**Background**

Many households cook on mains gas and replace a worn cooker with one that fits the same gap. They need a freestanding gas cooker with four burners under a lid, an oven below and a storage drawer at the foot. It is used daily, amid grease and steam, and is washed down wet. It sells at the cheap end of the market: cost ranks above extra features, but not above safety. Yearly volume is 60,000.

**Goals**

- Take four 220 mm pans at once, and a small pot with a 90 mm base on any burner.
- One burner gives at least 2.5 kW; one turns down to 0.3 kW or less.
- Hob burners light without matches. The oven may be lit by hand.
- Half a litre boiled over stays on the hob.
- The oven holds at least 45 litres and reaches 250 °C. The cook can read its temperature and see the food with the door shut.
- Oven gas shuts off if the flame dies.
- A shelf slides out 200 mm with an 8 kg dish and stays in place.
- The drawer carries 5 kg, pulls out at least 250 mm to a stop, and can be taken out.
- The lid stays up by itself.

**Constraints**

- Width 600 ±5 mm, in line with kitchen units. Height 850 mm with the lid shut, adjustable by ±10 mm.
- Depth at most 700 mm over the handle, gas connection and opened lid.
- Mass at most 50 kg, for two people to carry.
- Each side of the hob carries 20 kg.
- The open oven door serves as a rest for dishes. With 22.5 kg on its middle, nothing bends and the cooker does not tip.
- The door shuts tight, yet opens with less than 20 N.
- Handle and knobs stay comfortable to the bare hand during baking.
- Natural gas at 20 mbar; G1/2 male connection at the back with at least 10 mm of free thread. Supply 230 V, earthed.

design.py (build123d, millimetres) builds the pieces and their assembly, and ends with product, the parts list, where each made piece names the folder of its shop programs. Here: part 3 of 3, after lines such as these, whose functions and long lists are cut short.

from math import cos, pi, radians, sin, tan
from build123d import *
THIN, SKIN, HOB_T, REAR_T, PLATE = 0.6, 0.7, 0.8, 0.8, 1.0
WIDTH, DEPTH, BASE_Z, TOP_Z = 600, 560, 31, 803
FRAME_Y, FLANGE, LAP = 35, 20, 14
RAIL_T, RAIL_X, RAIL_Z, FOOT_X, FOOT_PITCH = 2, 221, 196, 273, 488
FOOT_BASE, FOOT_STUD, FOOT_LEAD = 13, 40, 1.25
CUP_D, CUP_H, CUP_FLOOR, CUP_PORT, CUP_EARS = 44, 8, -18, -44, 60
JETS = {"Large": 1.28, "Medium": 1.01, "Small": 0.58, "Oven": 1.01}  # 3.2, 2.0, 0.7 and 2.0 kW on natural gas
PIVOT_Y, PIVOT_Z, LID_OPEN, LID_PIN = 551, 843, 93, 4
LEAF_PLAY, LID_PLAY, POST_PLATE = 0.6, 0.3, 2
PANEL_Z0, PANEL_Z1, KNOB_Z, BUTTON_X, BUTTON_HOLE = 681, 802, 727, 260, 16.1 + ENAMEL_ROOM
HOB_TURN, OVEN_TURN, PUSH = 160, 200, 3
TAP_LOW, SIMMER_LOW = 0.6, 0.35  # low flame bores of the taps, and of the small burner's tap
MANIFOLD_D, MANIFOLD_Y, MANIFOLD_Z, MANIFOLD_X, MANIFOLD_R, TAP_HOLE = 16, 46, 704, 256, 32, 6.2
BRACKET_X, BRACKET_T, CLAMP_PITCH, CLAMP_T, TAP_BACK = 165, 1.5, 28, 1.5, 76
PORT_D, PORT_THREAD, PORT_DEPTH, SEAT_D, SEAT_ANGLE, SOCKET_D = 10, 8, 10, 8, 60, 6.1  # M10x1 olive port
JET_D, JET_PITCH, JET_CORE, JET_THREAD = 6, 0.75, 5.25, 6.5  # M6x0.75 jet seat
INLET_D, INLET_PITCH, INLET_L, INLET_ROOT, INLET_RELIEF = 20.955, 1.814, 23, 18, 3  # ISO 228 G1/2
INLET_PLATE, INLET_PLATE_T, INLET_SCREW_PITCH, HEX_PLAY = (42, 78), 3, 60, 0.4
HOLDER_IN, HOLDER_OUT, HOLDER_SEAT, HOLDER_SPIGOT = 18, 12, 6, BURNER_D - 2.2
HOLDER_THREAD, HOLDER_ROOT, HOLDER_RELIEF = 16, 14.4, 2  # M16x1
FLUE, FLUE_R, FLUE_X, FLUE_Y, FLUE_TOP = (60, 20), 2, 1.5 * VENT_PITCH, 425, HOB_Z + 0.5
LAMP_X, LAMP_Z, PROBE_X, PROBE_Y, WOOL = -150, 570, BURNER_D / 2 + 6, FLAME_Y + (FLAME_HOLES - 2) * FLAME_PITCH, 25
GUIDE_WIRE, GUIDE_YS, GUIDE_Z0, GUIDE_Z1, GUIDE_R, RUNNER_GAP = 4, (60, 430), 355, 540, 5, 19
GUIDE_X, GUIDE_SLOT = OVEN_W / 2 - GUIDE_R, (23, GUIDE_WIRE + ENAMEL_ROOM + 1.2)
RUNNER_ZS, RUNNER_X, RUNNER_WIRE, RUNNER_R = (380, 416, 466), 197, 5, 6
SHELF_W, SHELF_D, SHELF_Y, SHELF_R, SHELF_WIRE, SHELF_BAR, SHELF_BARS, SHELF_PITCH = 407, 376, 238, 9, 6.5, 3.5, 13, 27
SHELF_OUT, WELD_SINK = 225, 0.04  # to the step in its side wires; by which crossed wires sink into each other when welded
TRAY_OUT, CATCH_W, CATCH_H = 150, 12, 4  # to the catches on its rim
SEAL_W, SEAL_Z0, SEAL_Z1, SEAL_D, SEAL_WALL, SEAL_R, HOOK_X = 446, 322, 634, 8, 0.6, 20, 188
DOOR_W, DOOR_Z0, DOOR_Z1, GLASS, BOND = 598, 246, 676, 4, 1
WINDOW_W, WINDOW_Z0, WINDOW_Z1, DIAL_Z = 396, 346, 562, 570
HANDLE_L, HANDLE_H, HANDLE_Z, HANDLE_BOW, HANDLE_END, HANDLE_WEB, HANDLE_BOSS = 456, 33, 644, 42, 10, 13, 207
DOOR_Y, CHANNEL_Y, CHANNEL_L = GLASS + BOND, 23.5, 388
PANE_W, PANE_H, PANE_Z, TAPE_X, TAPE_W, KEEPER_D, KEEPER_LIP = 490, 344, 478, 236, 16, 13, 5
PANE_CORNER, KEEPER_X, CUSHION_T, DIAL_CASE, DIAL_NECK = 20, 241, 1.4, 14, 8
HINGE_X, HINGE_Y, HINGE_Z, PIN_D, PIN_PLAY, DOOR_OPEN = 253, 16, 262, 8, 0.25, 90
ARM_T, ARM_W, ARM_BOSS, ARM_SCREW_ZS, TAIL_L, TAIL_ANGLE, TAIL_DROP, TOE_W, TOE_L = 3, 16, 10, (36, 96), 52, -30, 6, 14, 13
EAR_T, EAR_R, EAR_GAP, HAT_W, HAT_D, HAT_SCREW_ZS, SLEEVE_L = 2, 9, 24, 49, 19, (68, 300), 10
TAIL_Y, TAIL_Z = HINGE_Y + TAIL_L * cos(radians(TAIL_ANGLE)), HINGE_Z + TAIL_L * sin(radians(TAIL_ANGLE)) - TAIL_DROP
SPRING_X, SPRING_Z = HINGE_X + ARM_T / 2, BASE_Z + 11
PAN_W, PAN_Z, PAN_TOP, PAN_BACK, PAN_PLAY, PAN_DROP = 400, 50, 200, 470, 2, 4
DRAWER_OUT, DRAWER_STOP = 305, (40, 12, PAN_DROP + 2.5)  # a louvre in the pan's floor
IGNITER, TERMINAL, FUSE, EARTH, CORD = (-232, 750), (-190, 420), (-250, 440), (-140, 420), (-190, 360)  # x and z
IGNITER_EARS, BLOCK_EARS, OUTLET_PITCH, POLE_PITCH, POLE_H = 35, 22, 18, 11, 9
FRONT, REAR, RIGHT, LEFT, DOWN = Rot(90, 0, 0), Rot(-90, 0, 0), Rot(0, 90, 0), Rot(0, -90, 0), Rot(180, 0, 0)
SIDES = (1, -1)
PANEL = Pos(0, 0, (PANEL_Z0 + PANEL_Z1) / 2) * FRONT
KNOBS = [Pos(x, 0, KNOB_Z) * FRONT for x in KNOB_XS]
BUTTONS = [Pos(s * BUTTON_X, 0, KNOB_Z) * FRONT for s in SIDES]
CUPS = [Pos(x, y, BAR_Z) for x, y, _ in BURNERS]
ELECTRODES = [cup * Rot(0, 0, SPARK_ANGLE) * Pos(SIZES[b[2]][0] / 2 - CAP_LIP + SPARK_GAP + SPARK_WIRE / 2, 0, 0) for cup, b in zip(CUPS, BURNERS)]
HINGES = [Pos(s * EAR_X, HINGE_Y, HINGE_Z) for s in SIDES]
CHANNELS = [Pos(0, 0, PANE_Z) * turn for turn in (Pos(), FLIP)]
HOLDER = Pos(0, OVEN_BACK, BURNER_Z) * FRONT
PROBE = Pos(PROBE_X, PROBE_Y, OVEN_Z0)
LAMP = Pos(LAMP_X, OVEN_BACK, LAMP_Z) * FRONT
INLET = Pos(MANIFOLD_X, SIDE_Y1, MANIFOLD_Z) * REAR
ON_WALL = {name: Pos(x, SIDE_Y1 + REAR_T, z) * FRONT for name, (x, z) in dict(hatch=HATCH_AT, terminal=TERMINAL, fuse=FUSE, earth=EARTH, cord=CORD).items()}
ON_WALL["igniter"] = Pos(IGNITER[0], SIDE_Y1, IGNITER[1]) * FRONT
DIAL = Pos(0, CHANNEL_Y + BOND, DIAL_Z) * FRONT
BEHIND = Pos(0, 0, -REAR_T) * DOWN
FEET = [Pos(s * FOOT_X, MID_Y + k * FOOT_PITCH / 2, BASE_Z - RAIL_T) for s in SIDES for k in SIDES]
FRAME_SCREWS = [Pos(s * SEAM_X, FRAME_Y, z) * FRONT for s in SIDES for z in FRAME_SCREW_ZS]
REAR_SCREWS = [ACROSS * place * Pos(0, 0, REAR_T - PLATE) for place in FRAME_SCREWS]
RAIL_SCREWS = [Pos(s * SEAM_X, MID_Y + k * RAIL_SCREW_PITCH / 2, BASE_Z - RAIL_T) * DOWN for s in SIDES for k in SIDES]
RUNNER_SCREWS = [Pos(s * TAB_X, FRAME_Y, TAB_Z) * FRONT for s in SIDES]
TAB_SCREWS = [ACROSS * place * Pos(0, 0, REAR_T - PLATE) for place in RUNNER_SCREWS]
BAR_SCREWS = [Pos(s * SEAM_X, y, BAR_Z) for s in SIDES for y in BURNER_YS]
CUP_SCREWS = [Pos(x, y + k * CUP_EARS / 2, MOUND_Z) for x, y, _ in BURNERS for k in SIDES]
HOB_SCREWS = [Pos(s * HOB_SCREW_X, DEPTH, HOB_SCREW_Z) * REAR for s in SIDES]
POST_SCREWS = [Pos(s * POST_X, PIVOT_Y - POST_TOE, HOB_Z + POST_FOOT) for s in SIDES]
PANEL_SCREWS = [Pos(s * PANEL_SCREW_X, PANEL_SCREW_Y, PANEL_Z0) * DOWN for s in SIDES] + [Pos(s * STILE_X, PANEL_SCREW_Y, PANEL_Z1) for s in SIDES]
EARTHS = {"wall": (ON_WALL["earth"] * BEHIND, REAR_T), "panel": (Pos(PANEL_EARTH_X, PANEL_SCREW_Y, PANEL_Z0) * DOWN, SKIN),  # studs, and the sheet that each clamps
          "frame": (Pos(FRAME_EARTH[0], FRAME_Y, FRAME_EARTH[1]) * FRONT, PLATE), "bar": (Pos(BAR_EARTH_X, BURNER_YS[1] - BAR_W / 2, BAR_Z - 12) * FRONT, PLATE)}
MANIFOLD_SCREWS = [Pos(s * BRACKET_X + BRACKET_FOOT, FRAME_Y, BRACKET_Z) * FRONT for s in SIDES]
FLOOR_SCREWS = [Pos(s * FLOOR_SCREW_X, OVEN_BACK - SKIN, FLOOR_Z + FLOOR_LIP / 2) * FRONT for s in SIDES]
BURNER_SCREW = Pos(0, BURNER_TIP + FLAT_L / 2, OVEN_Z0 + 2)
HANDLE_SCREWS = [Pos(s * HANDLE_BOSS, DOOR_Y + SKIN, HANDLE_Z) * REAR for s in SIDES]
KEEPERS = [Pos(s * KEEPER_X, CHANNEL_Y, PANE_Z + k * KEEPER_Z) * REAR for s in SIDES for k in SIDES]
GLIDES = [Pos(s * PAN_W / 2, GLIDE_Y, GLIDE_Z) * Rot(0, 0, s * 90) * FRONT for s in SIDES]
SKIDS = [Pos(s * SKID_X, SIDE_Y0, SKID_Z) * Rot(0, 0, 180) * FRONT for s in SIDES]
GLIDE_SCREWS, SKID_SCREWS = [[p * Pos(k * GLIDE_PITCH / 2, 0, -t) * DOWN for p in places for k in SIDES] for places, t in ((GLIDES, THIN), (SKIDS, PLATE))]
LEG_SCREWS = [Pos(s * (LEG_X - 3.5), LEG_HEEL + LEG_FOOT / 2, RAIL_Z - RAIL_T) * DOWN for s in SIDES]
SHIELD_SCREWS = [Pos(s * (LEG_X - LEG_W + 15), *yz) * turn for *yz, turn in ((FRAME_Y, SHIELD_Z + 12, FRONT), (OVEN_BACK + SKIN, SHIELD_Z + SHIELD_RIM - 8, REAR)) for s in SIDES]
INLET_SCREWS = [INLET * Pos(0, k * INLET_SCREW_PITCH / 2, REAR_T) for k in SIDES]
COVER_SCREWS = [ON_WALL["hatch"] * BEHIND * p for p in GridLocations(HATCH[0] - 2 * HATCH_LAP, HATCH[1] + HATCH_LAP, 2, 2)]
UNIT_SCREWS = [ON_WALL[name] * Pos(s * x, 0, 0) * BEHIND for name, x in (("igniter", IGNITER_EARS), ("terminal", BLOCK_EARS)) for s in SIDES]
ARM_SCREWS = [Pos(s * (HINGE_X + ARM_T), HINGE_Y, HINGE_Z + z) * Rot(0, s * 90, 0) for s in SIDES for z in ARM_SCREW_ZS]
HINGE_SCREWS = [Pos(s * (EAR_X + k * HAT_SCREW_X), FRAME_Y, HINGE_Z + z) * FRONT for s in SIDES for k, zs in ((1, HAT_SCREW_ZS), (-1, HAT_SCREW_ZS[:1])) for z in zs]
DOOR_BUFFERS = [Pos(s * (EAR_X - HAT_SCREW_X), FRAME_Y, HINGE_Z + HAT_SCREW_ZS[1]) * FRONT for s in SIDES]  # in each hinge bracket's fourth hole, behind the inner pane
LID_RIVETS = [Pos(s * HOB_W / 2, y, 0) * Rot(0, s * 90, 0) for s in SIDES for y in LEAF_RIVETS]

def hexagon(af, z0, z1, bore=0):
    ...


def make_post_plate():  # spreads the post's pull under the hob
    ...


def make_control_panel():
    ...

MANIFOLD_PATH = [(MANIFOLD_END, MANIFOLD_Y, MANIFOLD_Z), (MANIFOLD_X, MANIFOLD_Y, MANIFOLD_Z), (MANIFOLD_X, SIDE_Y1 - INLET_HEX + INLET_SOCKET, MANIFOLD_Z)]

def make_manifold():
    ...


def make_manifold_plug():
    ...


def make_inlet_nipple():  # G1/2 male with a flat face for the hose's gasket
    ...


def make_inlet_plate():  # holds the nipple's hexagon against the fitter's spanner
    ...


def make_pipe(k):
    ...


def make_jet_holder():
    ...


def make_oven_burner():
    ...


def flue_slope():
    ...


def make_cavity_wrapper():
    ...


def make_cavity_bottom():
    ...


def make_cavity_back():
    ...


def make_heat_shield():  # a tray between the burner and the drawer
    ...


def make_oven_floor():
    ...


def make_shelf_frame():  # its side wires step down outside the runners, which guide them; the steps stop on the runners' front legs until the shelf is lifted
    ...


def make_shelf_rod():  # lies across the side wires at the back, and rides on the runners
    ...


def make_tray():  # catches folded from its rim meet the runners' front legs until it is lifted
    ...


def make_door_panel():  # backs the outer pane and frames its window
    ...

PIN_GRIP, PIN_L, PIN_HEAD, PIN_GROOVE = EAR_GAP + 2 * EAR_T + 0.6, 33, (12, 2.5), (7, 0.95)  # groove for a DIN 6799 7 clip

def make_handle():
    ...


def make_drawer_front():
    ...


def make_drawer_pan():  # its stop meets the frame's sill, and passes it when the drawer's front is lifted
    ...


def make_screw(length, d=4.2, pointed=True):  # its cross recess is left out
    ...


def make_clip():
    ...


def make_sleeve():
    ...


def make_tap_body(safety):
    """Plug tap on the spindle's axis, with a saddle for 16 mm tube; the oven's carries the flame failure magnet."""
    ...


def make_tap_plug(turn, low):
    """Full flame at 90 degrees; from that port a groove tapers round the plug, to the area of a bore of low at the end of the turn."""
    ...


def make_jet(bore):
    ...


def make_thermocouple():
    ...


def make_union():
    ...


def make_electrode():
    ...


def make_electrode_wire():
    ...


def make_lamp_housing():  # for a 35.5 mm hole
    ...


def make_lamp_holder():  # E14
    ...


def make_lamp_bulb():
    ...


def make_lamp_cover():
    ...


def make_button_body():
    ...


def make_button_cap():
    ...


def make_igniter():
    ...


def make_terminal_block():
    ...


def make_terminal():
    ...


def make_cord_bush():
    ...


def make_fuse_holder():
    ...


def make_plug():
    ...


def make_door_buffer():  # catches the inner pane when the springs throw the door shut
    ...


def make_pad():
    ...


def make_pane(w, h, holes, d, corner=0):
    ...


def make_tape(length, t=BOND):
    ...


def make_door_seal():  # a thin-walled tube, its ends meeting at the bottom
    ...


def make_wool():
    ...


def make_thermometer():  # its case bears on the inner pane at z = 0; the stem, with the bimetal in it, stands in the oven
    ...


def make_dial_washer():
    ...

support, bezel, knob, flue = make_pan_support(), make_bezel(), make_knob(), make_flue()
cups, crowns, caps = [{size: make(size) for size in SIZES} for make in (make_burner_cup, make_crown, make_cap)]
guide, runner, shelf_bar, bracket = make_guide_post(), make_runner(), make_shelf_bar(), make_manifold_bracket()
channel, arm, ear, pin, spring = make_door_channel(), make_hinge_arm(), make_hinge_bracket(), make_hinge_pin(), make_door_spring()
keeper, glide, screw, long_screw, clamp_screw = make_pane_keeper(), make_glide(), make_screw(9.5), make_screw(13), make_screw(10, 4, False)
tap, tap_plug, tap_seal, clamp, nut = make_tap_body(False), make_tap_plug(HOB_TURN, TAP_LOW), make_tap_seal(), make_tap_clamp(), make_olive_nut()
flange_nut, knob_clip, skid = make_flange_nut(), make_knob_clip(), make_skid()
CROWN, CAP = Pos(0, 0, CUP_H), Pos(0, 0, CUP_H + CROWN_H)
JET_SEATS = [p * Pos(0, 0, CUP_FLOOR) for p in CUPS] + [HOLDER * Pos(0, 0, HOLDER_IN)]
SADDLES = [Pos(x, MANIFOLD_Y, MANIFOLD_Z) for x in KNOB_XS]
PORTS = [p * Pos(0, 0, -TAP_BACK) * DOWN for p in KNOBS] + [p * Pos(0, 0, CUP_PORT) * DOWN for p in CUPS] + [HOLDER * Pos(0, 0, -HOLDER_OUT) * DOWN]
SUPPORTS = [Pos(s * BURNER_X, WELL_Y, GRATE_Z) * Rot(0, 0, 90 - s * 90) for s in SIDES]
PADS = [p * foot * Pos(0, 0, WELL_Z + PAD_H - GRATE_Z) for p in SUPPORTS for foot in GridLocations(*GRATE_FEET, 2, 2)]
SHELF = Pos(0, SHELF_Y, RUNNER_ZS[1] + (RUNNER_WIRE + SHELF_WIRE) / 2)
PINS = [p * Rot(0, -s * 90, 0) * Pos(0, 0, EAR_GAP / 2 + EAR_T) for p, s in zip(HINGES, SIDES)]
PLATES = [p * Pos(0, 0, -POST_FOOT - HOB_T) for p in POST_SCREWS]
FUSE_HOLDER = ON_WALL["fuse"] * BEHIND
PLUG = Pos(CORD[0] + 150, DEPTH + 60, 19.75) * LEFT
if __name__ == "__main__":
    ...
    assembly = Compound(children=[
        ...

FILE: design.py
        *[p * make_post_plate() for p in PLATES],  # Post plate
        *[p * cups["Medium"] for p in CUPS[:2]],  # Burner cup
        CUPS[2] * cups["Small"],  # Small burner cup-1
        CUPS[3] * cups["Large"],  # Large burner cup-1
        *[p * make_jet(JETS["Medium"]) for p in JET_SEATS[:2]],  # Medium jet
        JET_SEATS[2] * make_jet(JETS["Small"]),  # Small jet-1
        JET_SEATS[3] * make_jet(JETS["Large"]),  # Large jet-1
        *[p * CROWN * crowns["Medium"] for p in CUPS[:2]],  # Medium crown
        CUPS[2] * CROWN * crowns["Small"],  # Small crown-1
        CUPS[3] * CROWN * crowns["Large"],  # Large crown-1
        *[p * CAP * caps["Medium"] for p in CUPS[:2]],  # Medium cap
        CUPS[2] * CAP * caps["Small"],  # Small cap-1
        CUPS[3] * CAP * caps["Large"],  # Large cap-1
        *[p * make_electrode() for p in ELECTRODES],  # Electrode
        *[p * make_electrode_wire() for p in ELECTRODES],  # Electrode wire
        *[p * support for p in SUPPORTS],  # Pan support
        *[p * make_pad() for p in PADS],  # Pad
        PANEL * make_control_panel(),  # Control panel-1
        *[p * bezel for p in KNOBS],  # Bezel
        *[p * knob for p in KNOBS],  # Knob
        *[p * knob_clip for p in KNOBS],  # Knob clip
        BUTTONS[0] * make_button_body(),  # Spark switch-1
        BUTTONS[0] * make_button_cap(),  # Spark button-1
        BUTTONS[1] * make_button_body(),  # Lamp switch-1
        BUTTONS[1] * make_button_cap(),  # Lamp button-1
        *[p * hexagon(18, -SKIN - 3, -SKIN, 16) for p in BUTTONS],  # Switch nut
        make_manifold(),  # Manifold-1
        Pos(MANIFOLD_PATH[0]) * RIGHT * make_manifold_plug(),  # Manifold plug-1
        *[Pos(s * BRACKET_X, 0, 0) * bracket for s in SIDES],  # Manifold bracket
        INLET * make_inlet_nipple(),  # Inlet nipple-1
        INLET * make_inlet_plate(),  # Inlet plate-1
        INLET * hexagon(26, REAR_T, REAR_T + 10, INLET_D),  # Inlet backnut-1
        *[KNOBS[k] * tap for k in (0, 1, 3)],  # Hob tap
        *[KNOBS[k] * tap_plug for k in (0, 1, 3)],  # Hob tap plug
        KNOBS[2] * tap,  # Simmer tap-1
        KNOBS[2] * make_tap_plug(HOB_TURN, SIMMER_LOW),  # Simmer tap plug-1
        KNOBS[4] * make_tap_body(True),  # Oven tap-1
        KNOBS[4] * make_tap_plug(OVEN_TURN, TAP_LOW),  # Oven tap plug-1
        *[p * tap_seal for p in SADDLES],  # Tap seal
        *[p * clamp for p in SADDLES],  # Tap clamp
        *[p * Pos(0, k * CLAMP_PITCH / 2, -1 - CLAMP_T) * DOWN * clamp_screw for p in SADDLES for k in SIDES],  # Clamp screw
        make_pipe(0),  # Front left pipe-1
        make_pipe(1),  # Rear left pipe-1
        make_pipe(2),  # Rear right pipe-1
        make_pipe(3),  # Front right pipe-1
        make_pipe(4),  # Oven pipe-1
        *[p * nut for p in PORTS],  # Olive nut
        HOLDER * make_jet_holder(),  # Jet holder-1
        HOLDER * hexagon(24, -SKIN - 8, -SKIN, HOLDER_THREAD),  # Holder nut-1
        JET_SEATS[4] * make_jet(JETS["Oven"]),  # Oven jet-1
        make_oven_burner(),  # Oven burner-1
        PROBE * make_thermocouple(),  # Thermocouple-1
        PROBE * hexagon(13, 0, 4, 8),  # Thermocouple nut-1
        SADDLES[4] * make_union(),  # Thermocouple union-1
        make_cavity_wrapper(),  # Cavity wrapper-1
        make_cavity_bottom(),  # Cavity bottom-1
        make_cavity_back(),  # Cavity back-1
        make_heat_shield(),  # Heat shield-1
        *[Pos(s * FLUE_X, 0, 0) * flue for s in SIDES],  # Flue
        make_wool(),  # Insulation-1
        make_oven_floor(),  # Oven floor-1
        *[Pos(s * GUIDE_X, y, 0) * Rot(0, 0, 90 - s * 90) * guide for s in SIDES for y in GUIDE_YS],  # Guide post
        *[Pos(0, sum(GUIDE_YS) / 2, z + up) * Rot(0, 0, 90 - s * 90) * runner for s in SIDES for z in RUNNER_ZS for up in (0, RUNNER_GAP)],  # Runner
        SHELF * make_shelf_frame(),  # Shelf frame-1
        SHELF * Pos(0, SHELF_D / 2, 0) * make_shelf_rod(),  # Shelf rod-1
        *[SHELF * Pos(0, 0, WELD_SINK - (SHELF_WIRE + SHELF_BAR) / 2) * p * shelf_bar for p in GridLocations(SHELF_PITCH, 0, SHELF_BARS, 1)],  # Shelf bar
        Pos(0, SHELF_Y, RUNNER_ZS[0] + RUNNER_WIRE / 2) * DOWN * make_tray(),  # Baking tray-1
        LAMP * make_lamp_housing(),  # Lamp housing-1
        LAMP * make_lamp_holder(),  # Lamp holder-1
        LAMP * make_lamp_bulb(),  # Lamp bulb-1
        LAMP * make_lamp_cover(),  # Lamp cover-1
        Pos(0, FRAME_Y, (SEAL_Z0 + SEAL_Z1) / 2) * FRONT * make_door_seal(),  # Door seal-1
        *[p * make_door_buffer() for p in DOOR_BUFFERS],  # Door buffer
        make_door_panel(),  # Door panel-1
        *[p * channel for p in CHANNELS],  # Door channel
        Pos(0, 0, (DOOR_Z0 + DOOR_Z1) / 2) * FRONT * make_pane(DOOR_W, DOOR_Z1 - DOOR_Z0, [Pos(s * HANDLE_BOSS, HANDLE_Z - (DOOR_Z0 + DOOR_Z1) / 2) for s in SIDES], 11),  # Outer pane-1
        Pos(0, CHANNEL_Y + BOND, PANE_Z) * FRONT * make_pane(PANE_W, PANE_H, [Pos(0, DIAL_Z - PANE_Z)], DIAL_NECK + 1, PANE_CORNER),  # Inner pane-1
        *[Pos(s * (DOOR_W - TAPE_W - 4) / 2, GLASS + BOND / 2, (DOOR_Z0 + DOOR_Z1) / 2) * make_tape(DOOR_Z1 - DOOR_Z0) for s in SIDES],  # Outer tape
        *[Pos(s * TAPE_X, CHANNEL_Y + CUSHION_T / 2, PANE_Z) * make_tape(PANE_H - 2 * PANE_CORNER, CUSHION_T) for s in SIDES],  # Inner tape
        *[p * keeper for p in KEEPERS],  # Pane keeper
        Pos(0, 0, HANDLE_Z) * FRONT * make_handle(),  # Handle-1
        DIAL * make_thermometer(),  # Thermometer-1
        DIAL * make_dial_washer(),  # Thermometer washer-1
        DIAL * hexagon(13, -GLASS - 5, -GLASS - 1, DIAL_NECK),  # Thermometer nut-1
        *[Pos(s * SPRING_X, HINGE_Y, HINGE_Z) * arm for s in SIDES],  # Hinge arm
        *[p * ear for p in HINGES],  # Hinge bracket
        *[p * pin for p in PINS],  # Hinge pin
        *[p * Pos(0, 0, -EAR_GAP - EAR_T + 0.25) * make_sleeve() for p in PINS],  # Hinge sleeve
        *[p * Pos(0, 0, -PIN_GRIP - 0.92) * Rot(0, 0, 90 - s * 90) * make_clip() for p, s in zip(PINS, SIDES)],  # Hinge clip
        *[Pos(s * SPRING_X, TAIL_Y, SPRING_Z) * spring for s in SIDES],  # Door spring
        *[p * screw for p in ARM_SCREWS],  # Arm screw
        FRONT * make_drawer_front(),  # Drawer front-1
        make_drawer_pan(),  # Drawer pan-1
        *[p * glide for p in GLIDES],  # Glide
        *[p * skid for p in SKIDS],  # Skid
        ON_WALL["igniter"] * make_igniter(),  # Spark generator-1
        ON_WALL["terminal"] * make_terminal_block(),  # Terminal block-1
        *[ON_WALL["terminal"] * Pos(k * POLE_PITCH, 0, POLE_H) * FRONT * make_terminal() for k in (-1, 0, 1)],  # Terminal
        FUSE_HOLDER * make_fuse_holder(),  # Fuse holder-1
        FUSE_HOLDER * hexagon(14, -REAR_T - 3, -REAR_T, 12),  # Fuse nut-1
        *[p * clamp_screw for p, _ in EARTHS.values()],  # Earth screw
        *[p * Pos(0, 0, -t) * DOWN * flange_nut for p, t in EARTHS.values()],  # Earth nut
        ON_WALL["cord"] * BEHIND * make_cord_bush(),  # Cord bush-1
        PLUG * make_plug(),  # Mains plug-1
        *[p * screw for p in FRAME_SCREWS + RUNNER_SCREWS],  # Frame screw
        *[p * screw for p in REAR_SCREWS + TAB_SCREWS],  # Rear screw
        *[p * screw for p in HINGE_SCREWS],  # Hinge screw
        *[p * screw for p in RAIL_SCREWS],  # Rail screw
        *[p * screw for p in BAR_SCREWS],  # Crossbar screw
        *[p * long_screw for p in CUP_SCREWS],  # Cup screw
        *[p * screw for p in HOB_SCREWS],  # Hob screw
        *[p * make_screw(16, 4, False) for p in POST_SCREWS],  # Post screw
        *[p * Pos(0, 0, -POST_PLATE) * DOWN * flange_nut for p in PLATES],  # Post nut
        *[p * screw for p in PANEL_SCREWS],  # Panel screw
        *[p * screw for p in MANIFOLD_SCREWS],  # Manifold screw
        *[p * screw for p in FLOOR_SCREWS],  # Floor screw
        BURNER_SCREW * screw,  # Burner screw-1
        *[p * make_screw(16) for p in HANDLE_SCREWS],  # Handle screw
        *[p * Pos(0, 0, 2.5) * screw for p in KEEPERS],  # Keeper screw
        *[p * long_screw for p in GLIDE_SCREWS],  # Glide screw
        *[p * long_screw for p in SKID_SCREWS],  # Skid screw
        *[p * screw for p in UNIT_SCREWS],  # Unit screw
        *[p * screw for p in LEG_SCREWS],  # Leg screw
        *[p * screw for p in SHIELD_SCREWS],  # Shield screw
        *[p * clamp_screw for p in INLET_SCREWS],  # Inlet screw
        *[p * Pos(0, 0, -REAR_T - INLET_PLATE_T) * DOWN * flange_nut for p in INLET_SCREWS],  # Inlet nut
        *[p * screw for p in COVER_SCREWS],  # Cover screw
    ])

    def each(name, *numbers):
        """Names of copies: the first n, or those of several numbers."""
        return [f"{name}-{k}" for k in (range(1, numbers[0] + 1) if len(numbers) == 1 else numbers)]

    def made(material, finish, *names, **more):
        return {name: {"folder": name.lower().replace(" ", "_"), "material": material, "finish": finish, **more} for name in names}

    def unit(name, material, finish, grams, *threads):
        return {"bought": name, "material": material, "finish": finish, "grams": grams, "threads": threads}

    def thread(male, d, pitch, start, end):
        return {"male": male, "d": d, "pitch": pitch, "from": start, "to": end}

    def along(male, d, pitch, z0, z1):
        return thread(male, d, pitch, [0, 0, z0], [0, 0, z1])

    def put(copies, way=None, travel=30):
        copies = [copies] if isinstance(copies, str) else copies
        return {"put": copies, "from": way, "travel": travel} if way else {"put": copies}

    def fit(name, places, travel=20):
        """Steps that put copies in along the z of their places."""
        ways = {}
        for k, place in enumerate(places, 1):
            ways.setdefault(tuple(round(v, 4) for v in Plane(place).z_dir), []).append(f"{name}-{k}")
        return [put(copies, way, travel) for way, copies in ways.items()]

    def lead(finish, start, via, end, d=2.2):
        """A cable from the first point of start to the first point of end."""
        return {"d": d, "finish": finish, "through": [["frame", list(p)] for p in (*start, *via, *end[::-1])]}

    def on(place, *point):
        return (place * Pos(*point)).position

    UP, UNDER, AHEAD, BACK = [0, 0, 1], [0, 0, -1], [0, -1, 0], [0, 1, 0]
    BROWN, HOB_BROWN, BLACK, OVEN_GREY = "#43302d paint", "#704a3c paint", "#3c3b3d paint", "#77777a paint"
    HOB_TAP, SIMMER_TAP = [f"gas plug tap for 16 mm rail, spindle 6, 3.5 kW, low flame {low} mm" for low in (TAP_LOW, SIMMER_LOW)]
    OVEN_TAP = f"gas plug tap for 16 mm rail, flame failure, spindle 6, 3.5 kW, low flame {TAP_LOW} mm"
    OVEN_LAMP, SPARK_PLUG = "oven lamp 25 W, 230 V, E14, with holder and glass cover, 300 C", "hob spark electrode, ceramic 6 x 30, 15 kV"
    SPARK_SWITCH, LAMP_SWITCH = "push button 16 mm, momentary, 250 V 3 A", "push button 16 mm, latching, 250 V 3 A"
    THERMOCOUPLE, BLOCK = "flame failure thermocouple 1400 mm, M8x1", "mains terminal block, 3 poles, 450 V 16 A"
    FOOT = "levelling foot, fixed base M8 x 40, base 30, 100 kg"
    TAP_THREADS = [along(False, PORT_D, 1, -TAP_BACK, PORT_THREAD - TAP_BACK)]
    TAP_THREADS += [thread(False, 4, 0.7, *[[0, MANIFOLD_Z - KNOB_Z + y, k * CLAMP_PITCH / 2 - MANIFOLD_Y] for y in (1, 7)]) for k in SIDES]
    MAGNET_THREAD = thread(False, 8, 1, *[[0, MANIFOLD_Z - KNOB_Z + y, -MANIFOLD_Y] for y in (60, 53)])
    PLUGS, TAPS = [[f"Hob {part}-1", f"Hob {part}-2", f"Simmer {part}-1", f"Hob {part}-3", f"Oven {part}-1"] for part in ("tap plug", "tap")]
    CUP_COPIES = [*each("Burner cup", 2), "Small burner cup-1", "Large burner cup-1"]
    PIPES = [f"{name} pipe-1" for name in ("Front left", "Rear left", "Rear right", "Front right", "Oven")]
    TAP_NAMES = ["front left", "rear left", "rear right", "front right", "oven"]
    JET_COPIES, CROWNS, CAPS = [[f"Medium {part}-1", f"Medium {part}-2", f"Small {part}-1", f"Large {part}-1"] for part in ("jet", "crown", "cap")]
    FOOT_IN = (BASE_Z - RAIL_T - 1.5 - FOOT_BASE) / FOOT_LEAD * 360
    INTO_OVEN, UNDER_DOOR = [[0, -16, 0], [0, 0, 80], [0, -450, 0]], [[0, 0, -40], [0, -60, 0]]
    BROWN_CORE, BLUE_CORE, GREEN_CORE = "brown rubber", "blue rubber", "green rubber"
    LIVE, NEUTRAL, GROUND = [[on(ON_WALL["terminal"], k * POLE_PITCH, y, POLE_H) for y in (7, 25)] for k in (-1, 0, 1)]
    SPARK_TABS, LAMP_TABS = [[[on(button, s * 4, 0, z) for z in (-32, -50)] for s in SIDES] for button in BUTTONS]
    IGNITER_TABS = [[on(ON_WALL["igniter"], s * 8, y, 13) for y in (-22, -40)] for s in SIDES]
    BULB_TABS = [[on(LAMP, s * 6, 0, z) for z in (-59, -72)] for s in SIDES]
    FUSE_TABS = [[on(FUSE_HOLDER, s * 3, 0, z) for z in (-32, -45)] for s in SIDES]
    STUDS = {name: [on(place, 0, 0, z) for z in (-9, -20)] for name, (place, _) in EARTHS.items()}
    LOOM = [(-278, 515, 640), (-278, 470, 715), (-278, 280, 720), (-272, 120, 727)]  # from the left rear corner forward under the hob

    product = {
        "name": "Gas cooker",
        "yearly": 60000,
        "pieces": {  # sheet that is enamelled is the enamelling grade of DC01
            **made("steel DC01", BROWN, "Side panel", "Front frame", "Lid", "Door panel", "Door channel", "Drawer front", "Drawer pan"),
            **made("steel DC01", HOB_BROWN, "Hob top", "Control panel"),
            **made("steel DC01", OVEN_GREY, "Cavity wrapper", "Cavity bottom", "Cavity back", "Oven floor", "Baking tray"),
            **made("mild steel S235", OVEN_GREY, "Flue"),
            **made("steel DC01", BLACK, "Large cap", "Medium cap", "Small cap"),
            **made("cast iron", BLACK, "Pan support"),
            **made("galvanised steel DX51D", "zinc steel", "Rear wall", "Service cover", "Base rail", "Crossbar", "Heat shield", "Post plate"),
            **made("zinc", "nickel", "Lid post", "Lid leaf"),
            **made("steel DC01", "zinc steel", "Manifold bracket", "Manifold plug"),
            **made("mild steel S235", "zinc steel", "Manifold"),
            **made("free-cutting steel 11SMnPb30", "zinc steel", "Inlet nipple", threads=[along(True, INLET_D, INLET_PITCH, INLET_RELIEF, INLET_L)]),
            **made("structural steel S355", "zinc steel", "Hinge arm", "Hinge bracket", "Inlet plate"),
            **made("cold-heading steel C10C", "zinc steel", "Hinge pin"),
            **made("spring steel", "blackened steel", "Door spring"),
            **made("mild steel S235", "chrome", "Guide post", "Runner", "Shelf frame", "Shelf rod", "Shelf bar"),
            **made("stainless steel 430", "stainless steel", "Oven burner"),
            **made("aluminium A380", "aluminium", "Large crown", "Medium crown", "Small crown"),
            **made("aluminium A380", "aluminium", "Burner cup", "Small burner cup", "Large burner cup", threads=[along(False, PORT_D, 1, CUP_PORT, CUP_PORT + PORT_THREAD), along(False, JET_D, JET_PITCH, CUP_FLOOR, CUP_FLOOR - JET_THREAD)]),
            **made("aluminium 3003-H14", "aluminium", *[name[:-2] for name in PIPES]),
            **made("brass C360", "brass", "Jet holder", threads=[along(True, HOLDER_THREAD, 1, -HOLDER_RELIEF, -HOLDER_OUT), along(False, PORT_D, 1, -HOLDER_OUT, PORT_THREAD - HOLDER_OUT),
                                                                 along(False, JET_D, JET_PITCH, HOLDER_IN, HOLDER_IN - JET_THREAD)]),
            **made("PBT-GF30", "#4d4140 plastic", "Knob", "Handle"),
            **made("PA6", "#6a5550 plastic", "Bezel"),
            **made("PPS-GF40", "black plastic", "Pane keeper"),
            **made("PA6-GF30", "black plastic", "Glide", "Skid"),
            **{f"{size} jet": unit(f"gas jet M6x0.75, {bore} mm", "brass", "brass", 1.6, along(True, JET_D, JET_PITCH, -4.5, 0)) for size, bore in JETS.items()},
            "Hob tap": unit(HOB_TAP, "aluminium", "aluminium", 50, *TAP_THREADS),
            "Hob tap plug": unit(HOB_TAP, "brass", "brass", 22),
            "Simmer tap": unit(SIMMER_TAP, "aluminium", "aluminium", 50, *TAP_THREADS),
            "Simmer tap plug": unit(SIMMER_TAP, "brass", "brass", 22),
            "Oven tap": unit(OVEN_TAP, "aluminium", "aluminium", 90, *TAP_THREADS, MAGNET_THREAD),
            "Oven tap plug": unit(OVEN_TAP, "brass", "brass", 22),
            "Knob clip": {**unit("barbed spring clip for a 6 mm D spindle", "spring steel", "blackened steel", 0.4), "flexible": True},
            "Tap seal": unit("saddle seal for gas tap, 11 x 6", "rubber FKM", "black rubber", 0.4),
            "Tap clamp": unit("saddle clamp for gas tap on 16 mm rail", "zinc steel", "zinc steel", 7),
            "Olive nut": unit("tube nut M10x1 with break-off olive, for 6 mm tube", "brass", "brass", 9, along(True, PORT_D, 1, -7.5, 2)),
            "Inlet backnut": unit("backnut G1/2", "brass", "brass", 20, along(False, INLET_D, INLET_PITCH, REAR_T, REAR_T + 10)),
            "Holder nut": unit("thin nut M16x1", "zinc steel", "zinc steel", 18, along(False, HOLDER_THREAD, 1, -SKIN, -SKIN - 8)),
            "Thermocouple": unit(THERMOCOUPLE, "stainless steel", "stainless steel", 7, along(True, 8, 1, -SKIN, 8)),  # its tip; the lead is among the cables, and its far end is the union
            "Thermocouple nut": unit("thin nut M8x1", "zinc steel", "zinc steel", 3, along(False, 8, 1, 0, 4)),
            "Thermocouple union": unit("thermocouple union M8x1", "brass", "brass", 5, along(True, 8, 1, 53, 61)),
            "Electrode": unit(SPARK_PLUG, "ceramic", "white ceramic", 3),
            "Electrode wire": unit(SPARK_PLUG, "heat-resisting steel FeCrAl", "stainless steel", 0.6),
            "Spark generator": unit("spark generator 230 V 0.6 W, 4 outlets, 15 kV", "PBT-GF30 V0", "#8a3a2a plastic", 90),
            "Spark switch": unit(SPARK_SWITCH, "PBT-GF30 V0", "#4d4140 plastic", 8, along(True, 16, 1, 0, -15)),
            "Spark button": unit(SPARK_SWITCH, "PBT-GF30 V0", "#6a5550 plastic", 1),
            "Lamp switch": unit(LAMP_SWITCH, "PBT-GF30 V0", "#4d4140 plastic", 8, along(True, 16, 1, 0, -15)),
            "Lamp button": unit(LAMP_SWITCH, "PBT-GF30 V0", "#6a5550 plastic", 1),
            "Switch nut": unit("panel nut M16x1, hexagon 18", "brass", "nickel", 2.4, along(False, 16, 1, -SKIN, -SKIN - 3)),
            "Lamp housing": unit(OVEN_LAMP, "stainless steel", "stainless steel", 12),
            "Lamp holder": unit(OVEN_LAMP, "ceramic", "white ceramic", 24, along(False, 14, 2.82, -29, -42)),
            "Lamp bulb": unit(OVEN_LAMP, "glass", "clear glass", 11),
            "Lamp cover": unit(OVEN_LAMP, "glass", "clear glass", 28),
            "Terminal block": unit(BLOCK, "PA6-GF30 V0", "white plastic", 14),
            "Terminal": unit(BLOCK, "brass", "brass", 2),
            "Fuse holder": unit("panel fuse holder 250 V with fuse 5 x 20 T1A", "PBT-GF30 V0", "black plastic", 7, along(True, 12, 1, 0, -10)),
            "Fuse nut": unit("panel nut M12x1, hexagon 14", "brass", "nickel", 1.5, along(False, 12, 1, -REAR_T, -REAR_T - 3)),
            "Cord bush": unit("strain relief bushing, hole 12 x 10.8, round cord 6.8", "pa6", "black plastic", 1.4),
            "Mains plug": unit("mains plug CEE 7/7, 10 A, with 1.5 m cord 3 x 0.75 mm2", "pvc", "black plastic", 140),
            "Foot stud": unit(FOOT, "zinc steel", "zinc steel", 17, along(True, 8, FOOT_LEAD, 0, FOOT_STUD)),
            "Foot base": unit(FOOT, "pa6", "black plastic", 3.7),
            "Rivet nut": unit("blind rivet nut M8, flat head", "zinc steel", "zinc steel", 7, along(False, 8, FOOT_LEAD, 5, 13)),
            "Lid buffer": unit("push-in rubber buffer 18 x 8", "silicone", "#4d4140 rubber", 2.5),
            "Lid pin": unit("slotted spring pin ISO 8752 4 x 16", "spring steel", "zinc steel", 1),
            "Pad": unit("self-adhesive silicone pad 8 x 2", "silicone", "black rubber", 0.1),
            "Outer pane": unit("toughened glass 598 x 430 x 4, two holes", "glass", "#3a2a2a tinted glass", 2570),
            "Inner pane": unit("toughened heat-reflecting glass 490 x 344 x 4, clipped corners, one hole", "glass", "clear", 1680),
            "Outer tape": unit("oven glazing adhesive tape 16 x 1, 260 C", "silicone foam", "#4a3633 rubber", 5),
            "Inner tape": unit("cushion strip 16 x 1.4, adhesive on one side, 260 C", "silicone foam", "#4a3633 rubber", 4),
            "Door seal": {**unit("oven door seal 446 x 312, tube 8 x 0.6, with four hooks, 300 C", "silicone", "black rubber", 25), "tube": SEAL_D},
            "Door buffer": unit("push-in rubber buffer 12 x 6, stem 3.6, 70 Shore A, 250 C", "silicone", "black rubber", 0.9),
            "Insulation": unit("foil-faced mineral wool 25 mm", "mineral wool", "aluminium", 850),
            "Thermometer": unit("bimetal oven door thermometer with stem, M8x1, 50 to 300 C", "stainless steel", "stainless steel", 24, along(True, DIAL_NECK, 1, 0, -11)),
            "Thermometer washer": unit("glass fibre washer 8 x 16 x 1", "glass fibre", "white ceramic", 0.2),
            "Thermometer nut": unit("thin nut M8x1, stainless", "stainless steel", "stainless steel", 3, along(False, DIAL_NECK, 1, -GLASS - 1, -GLASS - 5)),
            "Hinge sleeve": unit("plain steel sleeve 8.4 x 12 x 10", "zinc steel", "zinc steel", 4.5),
            "Hinge clip": {"bought": "DIN6799 7"},
            "Lid rivet": {"bought": "RIVET 4x5.7"},
            **{f"{use} nut": unit("serrated flange nut M4, class 8, zinc plated", "steel, class 8", "zinc steel", 1.5, along(False, 4, 0.7, 0, 4.6)) for use in ("Earth", "Inlet", "Post")},
            **{f"{use} screw": {"bought": f"ISO7045 M4x{length}"} for use, length in dict(Clamp=10, Earth=10, Inlet=10, Post=16).items()},
            **{f"{use} screw": {"bought": f"TAPPING 4.2x{length}"} for use, length in dict(Cup=13, Glide=13, Skid=13, Handle=16).items()},
            **{f"{use} screw": {"bought": "TAPPING 4.2x9.5"} for use in "Frame Rear Hinge Rail Crossbar Hob Panel Manifold Floor Burner Keeper Unit Arm Leg Shield Cover".split()},
        },
        "bodies": {
            "frame": ["Front frame-1"],
            "lid": ["Lid-1", *each("Lid leaf", 2), *each("Lid rivet", 4), *each("Lid buffer", 2)],
            "door": ["Door panel-1", "Outer pane-1", "Inner pane-1", "Handle-1", "Thermometer-1", "Thermometer washer-1", "Thermometer nut-1",
                     *each("Door channel", 2), *each("Hinge arm", 2), *each("Arm screw", 4),
                     *each("Outer tape", 2), *each("Inner tape", 2), *each("Pane keeper", 4), *each("Keeper screw", 4), *each("Handle screw", 2)],
            "drawer": ["Drawer pan-1", "Drawer front-1", *each("Glide", 2), *each("Glide screw", 4)],
            "shelf": ["Shelf frame-1", "Shelf rod-1", *each("Shelf bar", SHELF_BARS)],
            "tray": ["Baking tray-1"],
            "spark button": ["Spark button-1"],
            "lamp button": ["Lamp button-1"],
            **{f"{name} knob": [plug, f"Knob-{k}", f"Knob clip-{k}"] for k, (name, plug) in enumerate(zip(TAP_NAMES, PLUGS), 1)},
            **{f"foot {k}": [f"Foot stud-{k}", f"Foot base-{k}"] for k in range(1, 5)},
        },
        "joins": [
            *[[piece, "Cavity wrapper-1", "weld"] for piece in ("Front frame-1", "Cavity bottom-1", "Cavity back-1")],  # spot welds
            *[[flue, "Cavity wrapper-1", "weld"] for flue in each("Flue", 2)],  # TIG
            *[[channel, "Door panel-1", "weld"] for channel in each("Door channel", 2)],  # spot welds
            ["Drawer pan-1", "Drawer front-1", "weld"],  # spot welds
            *[[bar, wire, "weld"] for bar in each("Shelf bar", SHELF_BARS) for wire in ("Shelf frame-1", "Shelf rod-1")],  # resistance welds
            ["Shelf rod-1", "Shelf frame-1", "weld"],  # resistance welds
            *[[f"Runner-{6 * s + k}", f"Guide post-{2 * s + j}", "weld"] for s in (0, 1) for k in range(1, 7) for j in (1, 2)],  # resistance welds
            *[[bracket, "Manifold-1", "weld"] for bracket in each("Manifold bracket", 2)],  # TIG
            ["Manifold plug-1", "Manifold-1", "weld"],  # TIG all round, gas-tight
            ["Inlet nipple-1", "Manifold-1", "solder"],  # hard-soldered with silver filler by torch
            *[[post, "Cavity wrapper-1", "rests"] for post in each("Guide post", 4)],  # they hang by their hooks in the wall's slots
            *[[nut, PIPES[k % 5], "crimp"] for k, nut in enumerate(each("Olive nut", 10))],  # the olive breaks off and bites the pipe only as the nut is tightened
            *[[nut, f"Base rail-{k // 2 + 1}", "crimp"] for k, nut in enumerate(each("Rivet nut", 4))],
            *[[f"Knob clip-{k}", f"Knob-{k}", "press"] for k in range(1, 6)],
            *[[f"Knob clip-{k}", plug, "clamp"] for k, plug in enumerate(PLUGS, 1)],
            *[[bezel, "Control panel-1", "snap"] for bezel in each("Bezel", 5)],
            *[[crown, cup, "rests"] for crown, cup in zip(CROWNS, CUP_COPIES)],
            *[[cap, crown, "rests"] for cap, crown in zip(CAPS, CROWNS)],
            *[[pad, f"Pan support-{k // 4 + 1}", "glue"] for k, pad in enumerate(each("Pad", 8))],  # silicone adhesive
            *[[pad, "Hob top-1", "rests"] for pad in each("Pad", 8)],
            *[[f"Lid pin-{k}", f"Lid post-{k}", "press"] for k in (1, 2)],
            *[[buffer, "Lid-1", "snap"] for buffer in each("Lid buffer", 2)],
            *[[f"Outer tape-{k}", piece, "glue"] for k in (1, 2) for piece in ("Outer pane-1", "Door panel-1")],
            *[[f"Inner tape-{k}", f"Door channel-{k}", "glue"] for k in (1, 2)],
            ["Door seal-1", "Front frame-1", "snap"],
            *[[f"Door buffer-{k}", f"Hinge bracket-{k}", "snap"] for k in (1, 2)],
            ["Lamp housing-1", "Cavity back-1", "snap"],
            ["Cord bush-1", "Service cover-1", "snap"],
            ["Insulation-1", "Cavity wrapper-1", "rests"],  # wrapped round it and held by two turns of wire
        ],
        "joints": [
            {"name": "lid", "type": "hinge", "on": "frame", "moves": "lid", "at": [0, PIVOT_Y, PIVOT_Z], "axis": [1, 0, 0], "range": [0, LID_OPEN], "holds_by": "hand"},
            {"name": "door", "type": "hinge", "on": "frame", "moves": "door", "at": [0, HINGE_Y, HINGE_Z], "axis": [1, 0, 0], "range": [0, DOOR_OPEN]},
            {"name": "drawer", "type": "slide", "on": "frame", "moves": "drawer", "at": [0, 0, RAIL_Z], "axis": AHEAD, "range": [0, DRAWER_OUT]},
            {"name": "tray", "type": "slide", "on": "frame", "moves": "tray", "at": [0, SHELF_Y, RUNNER_ZS[0]], "axis": AHEAD, "range": [0, TRAY_OUT], "after": {"door": DOOR_OPEN}, "lifts_off": True},
            {"name": "shelf", "type": "slide", "on": "frame", "moves": "shelf", "at": [0, SHELF_Y, RUNNER_ZS[1]], "axis": AHEAD, "range": [0, SHELF_OUT], "after": {"door": DOOR_OPEN}, "lifts_off": True},  # it rests on its runners, and is lifted over its stop to come out
            *[{"name": name, "type": "slide", "on": "frame", "moves": name, "at": place.position, "axis": BACK, "range": [0, 2.5]} for name, place in zip(("spark button", "lamp button"), BUTTONS)],
            *[{"name": name, "type": "turn-slide", "on": "frame", "moves": f"{name} knob", "at": place.position, "axis": AHEAD,
               "range": {"slide": [-PUSH, 0], "turn": [0, OVEN_TURN if name == "oven" else HOB_TURN]}, "holds_by": [plug, tap]}
              for name, place, plug, tap in zip(TAP_NAMES, KNOBS, PLUGS, TAPS)],  # a catch in the tap lets it leave off only when pushed in
            *[{"name": f"foot {k}", "type": "screw", "on": "frame", "moves": f"foot {k}", "at": place.position, "axis": UP, "pitch": FOOT_LEAD,
               "range": [0, FOOT_IN]} for k, place in enumerate(FEET, 1)],  # each also screws 10 mm out, which raises the cooker
        ],
        "stops": [
            {"joint": "lid", "at": 0, "between": ["Lid leaf-1", "Lid post-1"]},
            {"joint": "lid", "at": LID_OPEN, "between": ["Lid buffer-1", "Hob top-1"]},
            {"joint": "door", "at": 0, "between": ["Inner pane-1", "Door seal-1"]},
            {"joint": "door", "at": DOOR_OPEN, "between": ["Hinge arm-1", "Hinge bracket-1"]},
            {"joint": "drawer", "at": 0, "between": ["Drawer pan-1", "Front frame-1"]},
            {"joint": "drawer", "at": DRAWER_OUT, "between": ["Drawer pan-1", "Front frame-1"]},
            *[{"joint": "shelf", "at": at, "between": ["Shelf frame-1", "Runner-3"]} for at in (0, SHELF_OUT)],
            {"joint": "tray", "at": TRAY_OUT, "between": ["Baking tray-1", "Runner-1"]},
            *[{"joint": f"foot {k}", "at": FOOT_IN, "between": [f"Foot base-{k}", f"Rivet nut-{k}"]} for k in range(1, 5)],
        ],
        "springs": [{"copy": f"Door spring-{k}", "from": ["frame", [s * SPRING_X, TAIL_Y, SPRING_Z]], "to": ["door", [s * SPRING_X, TAIL_Y, TAIL_Z]]} for k, s in enumerate(SIDES, 1)],
        "cables": [  # the cord is drawn shorter than its 1.5 m, and the leads without their crimped ends and ties
            lead("black rubber", [on(PLUG, 0, 0, z) for z in (62, 100)], [(CORD[0], DEPTH + 50, z) for z in (80, 200, 310)], [on(ON_WALL["cord"], 0, 0, z) for z in (12, 0, -20)], 6.8),
            *[lead(core, [on(ON_WALL["cord"], 0, 0, z) for z in (12, 20)], [], [on(ON_WALL["terminal"], k * POLE_PITCH, y, POLE_H) for y in (-7, -25)]) for k, core in enumerate((BROWN_CORE, BLUE_CORE, GREEN_CORE), -1)],
            lead(BROWN_CORE, LIVE, [], FUSE_TABS[1]),
            lead(BROWN_CORE, FUSE_TABS[0], LOOM, LAMP_TABS[1]),
            lead(BROWN_CORE, LAMP_TABS[1], [(x, 95, 745) for x in (-230, 0, 230)], SPARK_TABS[0]),
            lead(BROWN_CORE, BULB_TABS[1], LOOM, LAMP_TABS[0]),
            lead(BROWN_CORE, IGNITER_TABS[1], LOOM + [(x, 100, 745) for x in (-220, 0, 220)], SPARK_TABS[1]),
            lead(BLUE_CORE, NEUTRAL, [], BULB_TABS[0]),
            lead(BLUE_CORE, NEUTRAL, [], IGNITER_TABS[0]),
            lead(GREEN_CORE, GROUND, [], STUDS["wall"]),
            lead(GREEN_CORE, STUDS["frame"], [(-268, y, 705) for y in (70, 25)], STUDS["panel"]),
            lead(GREEN_CORE, GROUND, LOOM + [(-265, 85, 660)], STUDS["frame"]),
            lead(GREEN_CORE, STUDS["wall"], LOOM[:2] + [(-250, 400, 760)], STUDS["bar"]),
            lead(GREEN_CORE, STUDS["wall"], [], [on(LAMP, 0, -14, z) for z in (-26, -50)]),
            *[lead("white rubber", [on(ON_WALL["igniter"], (k - 1.5) * OUTLET_PITCH, 0, z) for z in (36, 70, 105)], [on(place, 0, -30, -50)], [on(place, 0, 0, z) for z in (-25, -40)], 2.5)
              for k, place in enumerate(ELECTRODES)],
            lead("copper", [on(PROBE, 0, 0, z) for z in (-10, -20)], [(PROBE_X, y, 263) for y in (370, 430, 500)] + [(PROBE_X, 530, z) for z in (300, 550, 740)] + [(PROBE_X, y, 770) for y in (480, 280, 100)], [on(SADDLES[4], 0, 0, z) for z in (66, 80)], 2),
        ],
        "carries": [{"on": ["Pan support-1"], "newtons": 200}, {"on": ["Pan support-2"], "newtons": 200}, {"on": each("Shelf bar", SHELF_BARS), "newtons": 80}, {"on": ["Drawer pan-1"], "newtons": 50}],
        "spec": {
            "size": [WIDTH, None, None], "grams": 45000, "volts": 230, "watts": 26, "mates": [["Inlet nipple-1", "G1/2"]],
            "loads": [{"joint": "door", "newton_metres": 45}],  # 22.5 kg on the middle of the open door
            "hot": {"Oven burner-1": 450, **{cap: 350 for cap in CAPS}},
            "flows": [{"of": "natural gas", "bar": 0.02, "in": on(INLET, 0, 0, INLET_L - 2), "out": out, "open": {f"{name}.turn": 90}, "shut": {f"{name}.turn": 0}}
                      for name, out in zip(TAP_NAMES, [on(jet, 0, 0, -3) for jet in JET_SEATS])],
        },
        "order": [
            put("Cavity wrapper-1"), put("Cavity bottom-1", UNDER), put("Cavity back-1", BACK), put("Front frame-1", AHEAD), put(each("Flue", 2), UP),

            put(each("Hinge bracket", 2), BACK, 40), put(each("Hinge screw", 6), AHEAD), put("Earth screw-3", AHEAD), put("Earth nut-3", BACK),

            put("Insulation-1", [0, flue_slope(), 1], 450), put(["Lamp housing-1", "Lamp holder-1", "Lamp bulb-1", "Lamp cover-1"], AHEAD, 520),
            {"put": ["Jet holder-1"], "path": INTO_OVEN}, put("Holder nut-1", BACK), {"put": ["Oven jet-1"], "path": INTO_OVEN},
            put("Thermocouple-1", UNDER, 40), {"put": ["Thermocouple nut-1"], "path": INTO_OVEN[1:]},
            {"put": ["Oven burner-1"], "path": INTO_OVEN}, {"put": ["Burner screw-1"], "path": INTO_OVEN[1:]},
            {"put": ["Heat shield-1"], "path": [[0, 0, -100], [0, 480, 0]]}, *fit("Shield screw", SHIELD_SCREWS), put(each("Skid", 2), BACK), put(each("Skid screw", 4), AHEAD),
            put("Side panel-1", [1, 0, 0]), put("Side panel-2", [-1, 0, 0]),
            {"group": "right rail", "steps": [put("Base rail-1"), put(each("Rivet nut", 1, 2), UNDER)]},
            {"group": "left rail", "steps": [put("Base rail-2"), put(each("Rivet nut", 3, 4), UNDER)]},
            put("@right rail", UNDER, 180), put("@left rail", UNDER, 180),
            put(each("Frame screw", 10), AHEAD), put(each("Rail screw", 4) + each("Leg screw", 2), UNDER), *[put([f"Foot stud-{k}", f"Foot base-{k}"], UNDER, 50) for k in range(1, 5)],
            {"put": ["Oven floor-1"], "path": [[0, 0, 14], [0, -450, 0]]}, put(each("Floor screw", 2), AHEAD),
            *[step for k, s in enumerate(SIDES) for step in (
                {"group": f"guide {k}", "steps": [put(each("Guide post", 2 * k + 1, 2 * k + 2)), put(each("Runner", *range(6 * k + 1, 6 * k + 7)), [-s, 0, 0])]},
                {"put": [f"@guide {k}"], "path": [[0, 0, 14], [-s * 25, 0, 0], [0, -450, 0]]})],
            {"group": "gas rail", "steps": [
                put("Manifold-1"), put("Manifold plug-1", [-1, 0, 0]), put("Inlet nipple-1", BACK), put(each("Manifold bracket", 2), UNDER), put(each("Tap seal", 5), UP),
                *[put([tap, plug], UP) for tap, plug in zip(TAPS, PLUGS)], put(each("Tap clamp", 5), UNDER), put(each("Clamp screw", 10), UNDER)]},
            put("@gas rail", UP, 165), put(each("Manifold screw", 2), AHEAD), put("Thermocouple union-1", UP),
            *[step for k, pipe in enumerate(PIPES) for step in (
                {"group": f"pipe {k}", "steps": [put(pipe), put(f"Olive nut-{k + 1}", AHEAD), put(f"Olive nut-{k + 6}", UP if k < 4 else AHEAD)]},
                {"put": [f"@pipe {k}"], "path": [[0, 20, 0], [0, 0, 100]] if k < 4 else [[0, 120, 0]]})],
            {"group": "rear bar", "steps": [put("Crossbar-2"), put("Earth screw-4", AHEAD), put("Earth nut-4", BACK)]},
            put("Crossbar-1", UP), put("@rear bar", UP), put(each("Crossbar screw", 4), UP), put(CUP_COPIES, UP, 55), put(JET_COPIES, UP, 40),
            *[put([f"Electrode-{k}", f"Electrode wire-{k}"], UP) for k in range(1, 5)],
            {"group": "panel", "steps": [put("Control panel-1"), put(each("Bezel", 5), AHEAD), put(["Spark switch-1", "Spark button-1"], AHEAD, 40),
                                         put(["Lamp switch-1", "Lamp button-1"], AHEAD, 40), put(each("Switch nut", 2), BACK, 40), put("Earth screw-2", UNDER), put("Earth nut-2", UP, 10)]},
            put("@panel", AHEAD, 60), *fit("Panel screw", PANEL_SCREWS),
            *[step for k in range(1, 6) for step in ({"group": f"knob {k}", "steps": [put(f"Knob-{k}"), put(f"Knob clip-{k}", BACK)]}, put(f"@knob {k}", AHEAD))],
            put("Door seal-1", AHEAD), put(each("Door buffer", 2), AHEAD),
            {"group": "shelf", "steps": [put("Shelf frame-1"), put("Shelf rod-1", UP), put(each("Shelf bar", SHELF_BARS), UNDER)]},
            {"put": ["@shelf"], "path": [[0, 5 - SHELF_OUT, 0], [0, 0, SHELF_WIRE + 0.25], [0, -230, 0]]}, {"put": ["Baking tray-1"], "path": [[0, 5 - TRAY_OUT, 0], [0, 0, CATCH_H + 1], [0, -310, 0]]},
            {"group": "glass", "steps": [put("Inner pane-1"), put("Thermometer-1", AHEAD, 50), put("Thermometer washer-1", BACK, 50), put("Thermometer nut-1", BACK, 50)]},
            {"group": "door", "steps": [
                put("Door panel-1"), put(each("Door channel", 2), BACK), put(each("Hinge arm", 2), BACK), *fit("Arm screw", ARM_SCREWS, 60),
                put(each("Outer tape", 2), AHEAD), put("Outer pane-1", AHEAD), put("Handle-1", AHEAD), put(each("Handle screw", 2), BACK),
                put(each("Inner tape", 2), BACK), put("@glass", BACK), put(each("Pane keeper", 4), BACK), put(each("Keeper screw", 4), BACK)]},
            {**put("@door", AHEAD, 80), "turn": {"at": [0, HINGE_Y, HINGE_Z], "axis": [1, 0, 0], "angle": -TAIL_ANGLE}},
            {"put": each("Hinge sleeve", 2), "path": UNDER_DOOR},
            *[{"put": [f"Hinge pin-{k}"], "path": [[-s * (PIN_L + 2), 0, 0], *UNDER_DOOR]} for k, s in enumerate(SIDES, 1)],
            {"put": each("Hinge clip", 2), "path": UNDER_DOOR},
            put(each("Door spring", 2), BACK, 550),
            {"group": "drawer", "steps": [put("Drawer pan-1"), put("Drawer front-1", AHEAD), *fit("Glide", GLIDES), *fit("Glide screw", GLIDE_SCREWS)]},
            {"put": ["@drawer"], "turn": {"at": [0, PAN_BACK, PAN_TOP + 10], "axis": [1, 0, 0], "angle": -1}, "path": [[0, -100, 0], [0, 0, 0.7], [0, -400, 0]]},
            {"group": "back", "steps": [put("Rear wall-1"), put("Spark generator-1", AHEAD), put("Inlet plate-1", AHEAD), put(each("Unit screw", 2) + each("Inlet screw", 2), BACK), put(each("Inlet nut", 2), AHEAD)]},
            put("@back", BACK, 50), put(each("Rear screw", 10), BACK), put("Inlet backnut-1", BACK),
            {"group": "mains", "steps": [
                put("Service cover-1"), put(["Terminal block-1", *each("Terminal", 3)], AHEAD), put(each("Unit screw", 3, 4), BACK),
                put("Earth screw-1", BACK), put("Earth nut-1", AHEAD), put(["Cord bush-1", "Fuse holder-1"], BACK, 40), put("Fuse nut-1", AHEAD, 40)]},
            put("@mains", BACK, 50), put(each("Cover screw", 4), BACK),
            {"group": "lid", "steps": [
                put("Lid-1"), put(each("Lid leaf", 2), AHEAD), *fit("Lid rivet", LID_RIVETS, 10), put("Lid buffer-1", [-1, 0, 0]), put("Lid buffer-2", [1, 0, 0]),
                put(each("Lid post", 2), AHEAD), put("Lid pin-1", [-1, 0, 0]), put("Lid pin-2", [1, 0, 0])]},
            {"group": "top", "steps": [put("Hob top-1"), put("@lid", UP), put(each("Post screw", 2), UP), put(each("Post plate", 2), UNDER), put(each("Post nut", 2), UNDER)]},
            put("@top", UP), put(each("Cup screw", 8), UP), put(each("Hob screw", 2), BACK),
            put(CROWNS, UP), put(CAPS, UP),
            *[step for k in (0, 1) for step in (
                {"group": f"support {k}", "steps": [put(f"Pan support-{k + 1}"), put(each("Pad", *range(4 * k + 1, 4 * k + 5)), UNDER)]}, put(f"@support {k}", UP))],
            put("Mains plug-1", UP),
        ],
        "show": [
            {"move": {"front right.slide": -PUSH, "spark button": 2.5}, "seconds": 0.4},
            {"move": {"front right.turn": 90}, "seconds": 0.6},
            {"move": {"front right.slide": 0, "spark button": 0, "oven.slide": -PUSH, "lamp button": 2.5}, "seconds": 0.4},
            {"light": True, "seconds": 0.3},
            {"move": {"door": DOOR_OPEN, "oven.turn": 90}, "seconds": 1.2},
            {"move": {"shelf": 200, "oven.slide": 0}, "seconds": 0.7},
            {"move": {"shelf": 0}, "seconds": 0.5},
            {"move": {"door": 0, "front right.turn": 0, "oven.turn": 0}, "seconds": 0.9},
            {"move": {"drawer": 250, "lid": LID_OPEN}, "seconds": 1.2},
        ],
    }
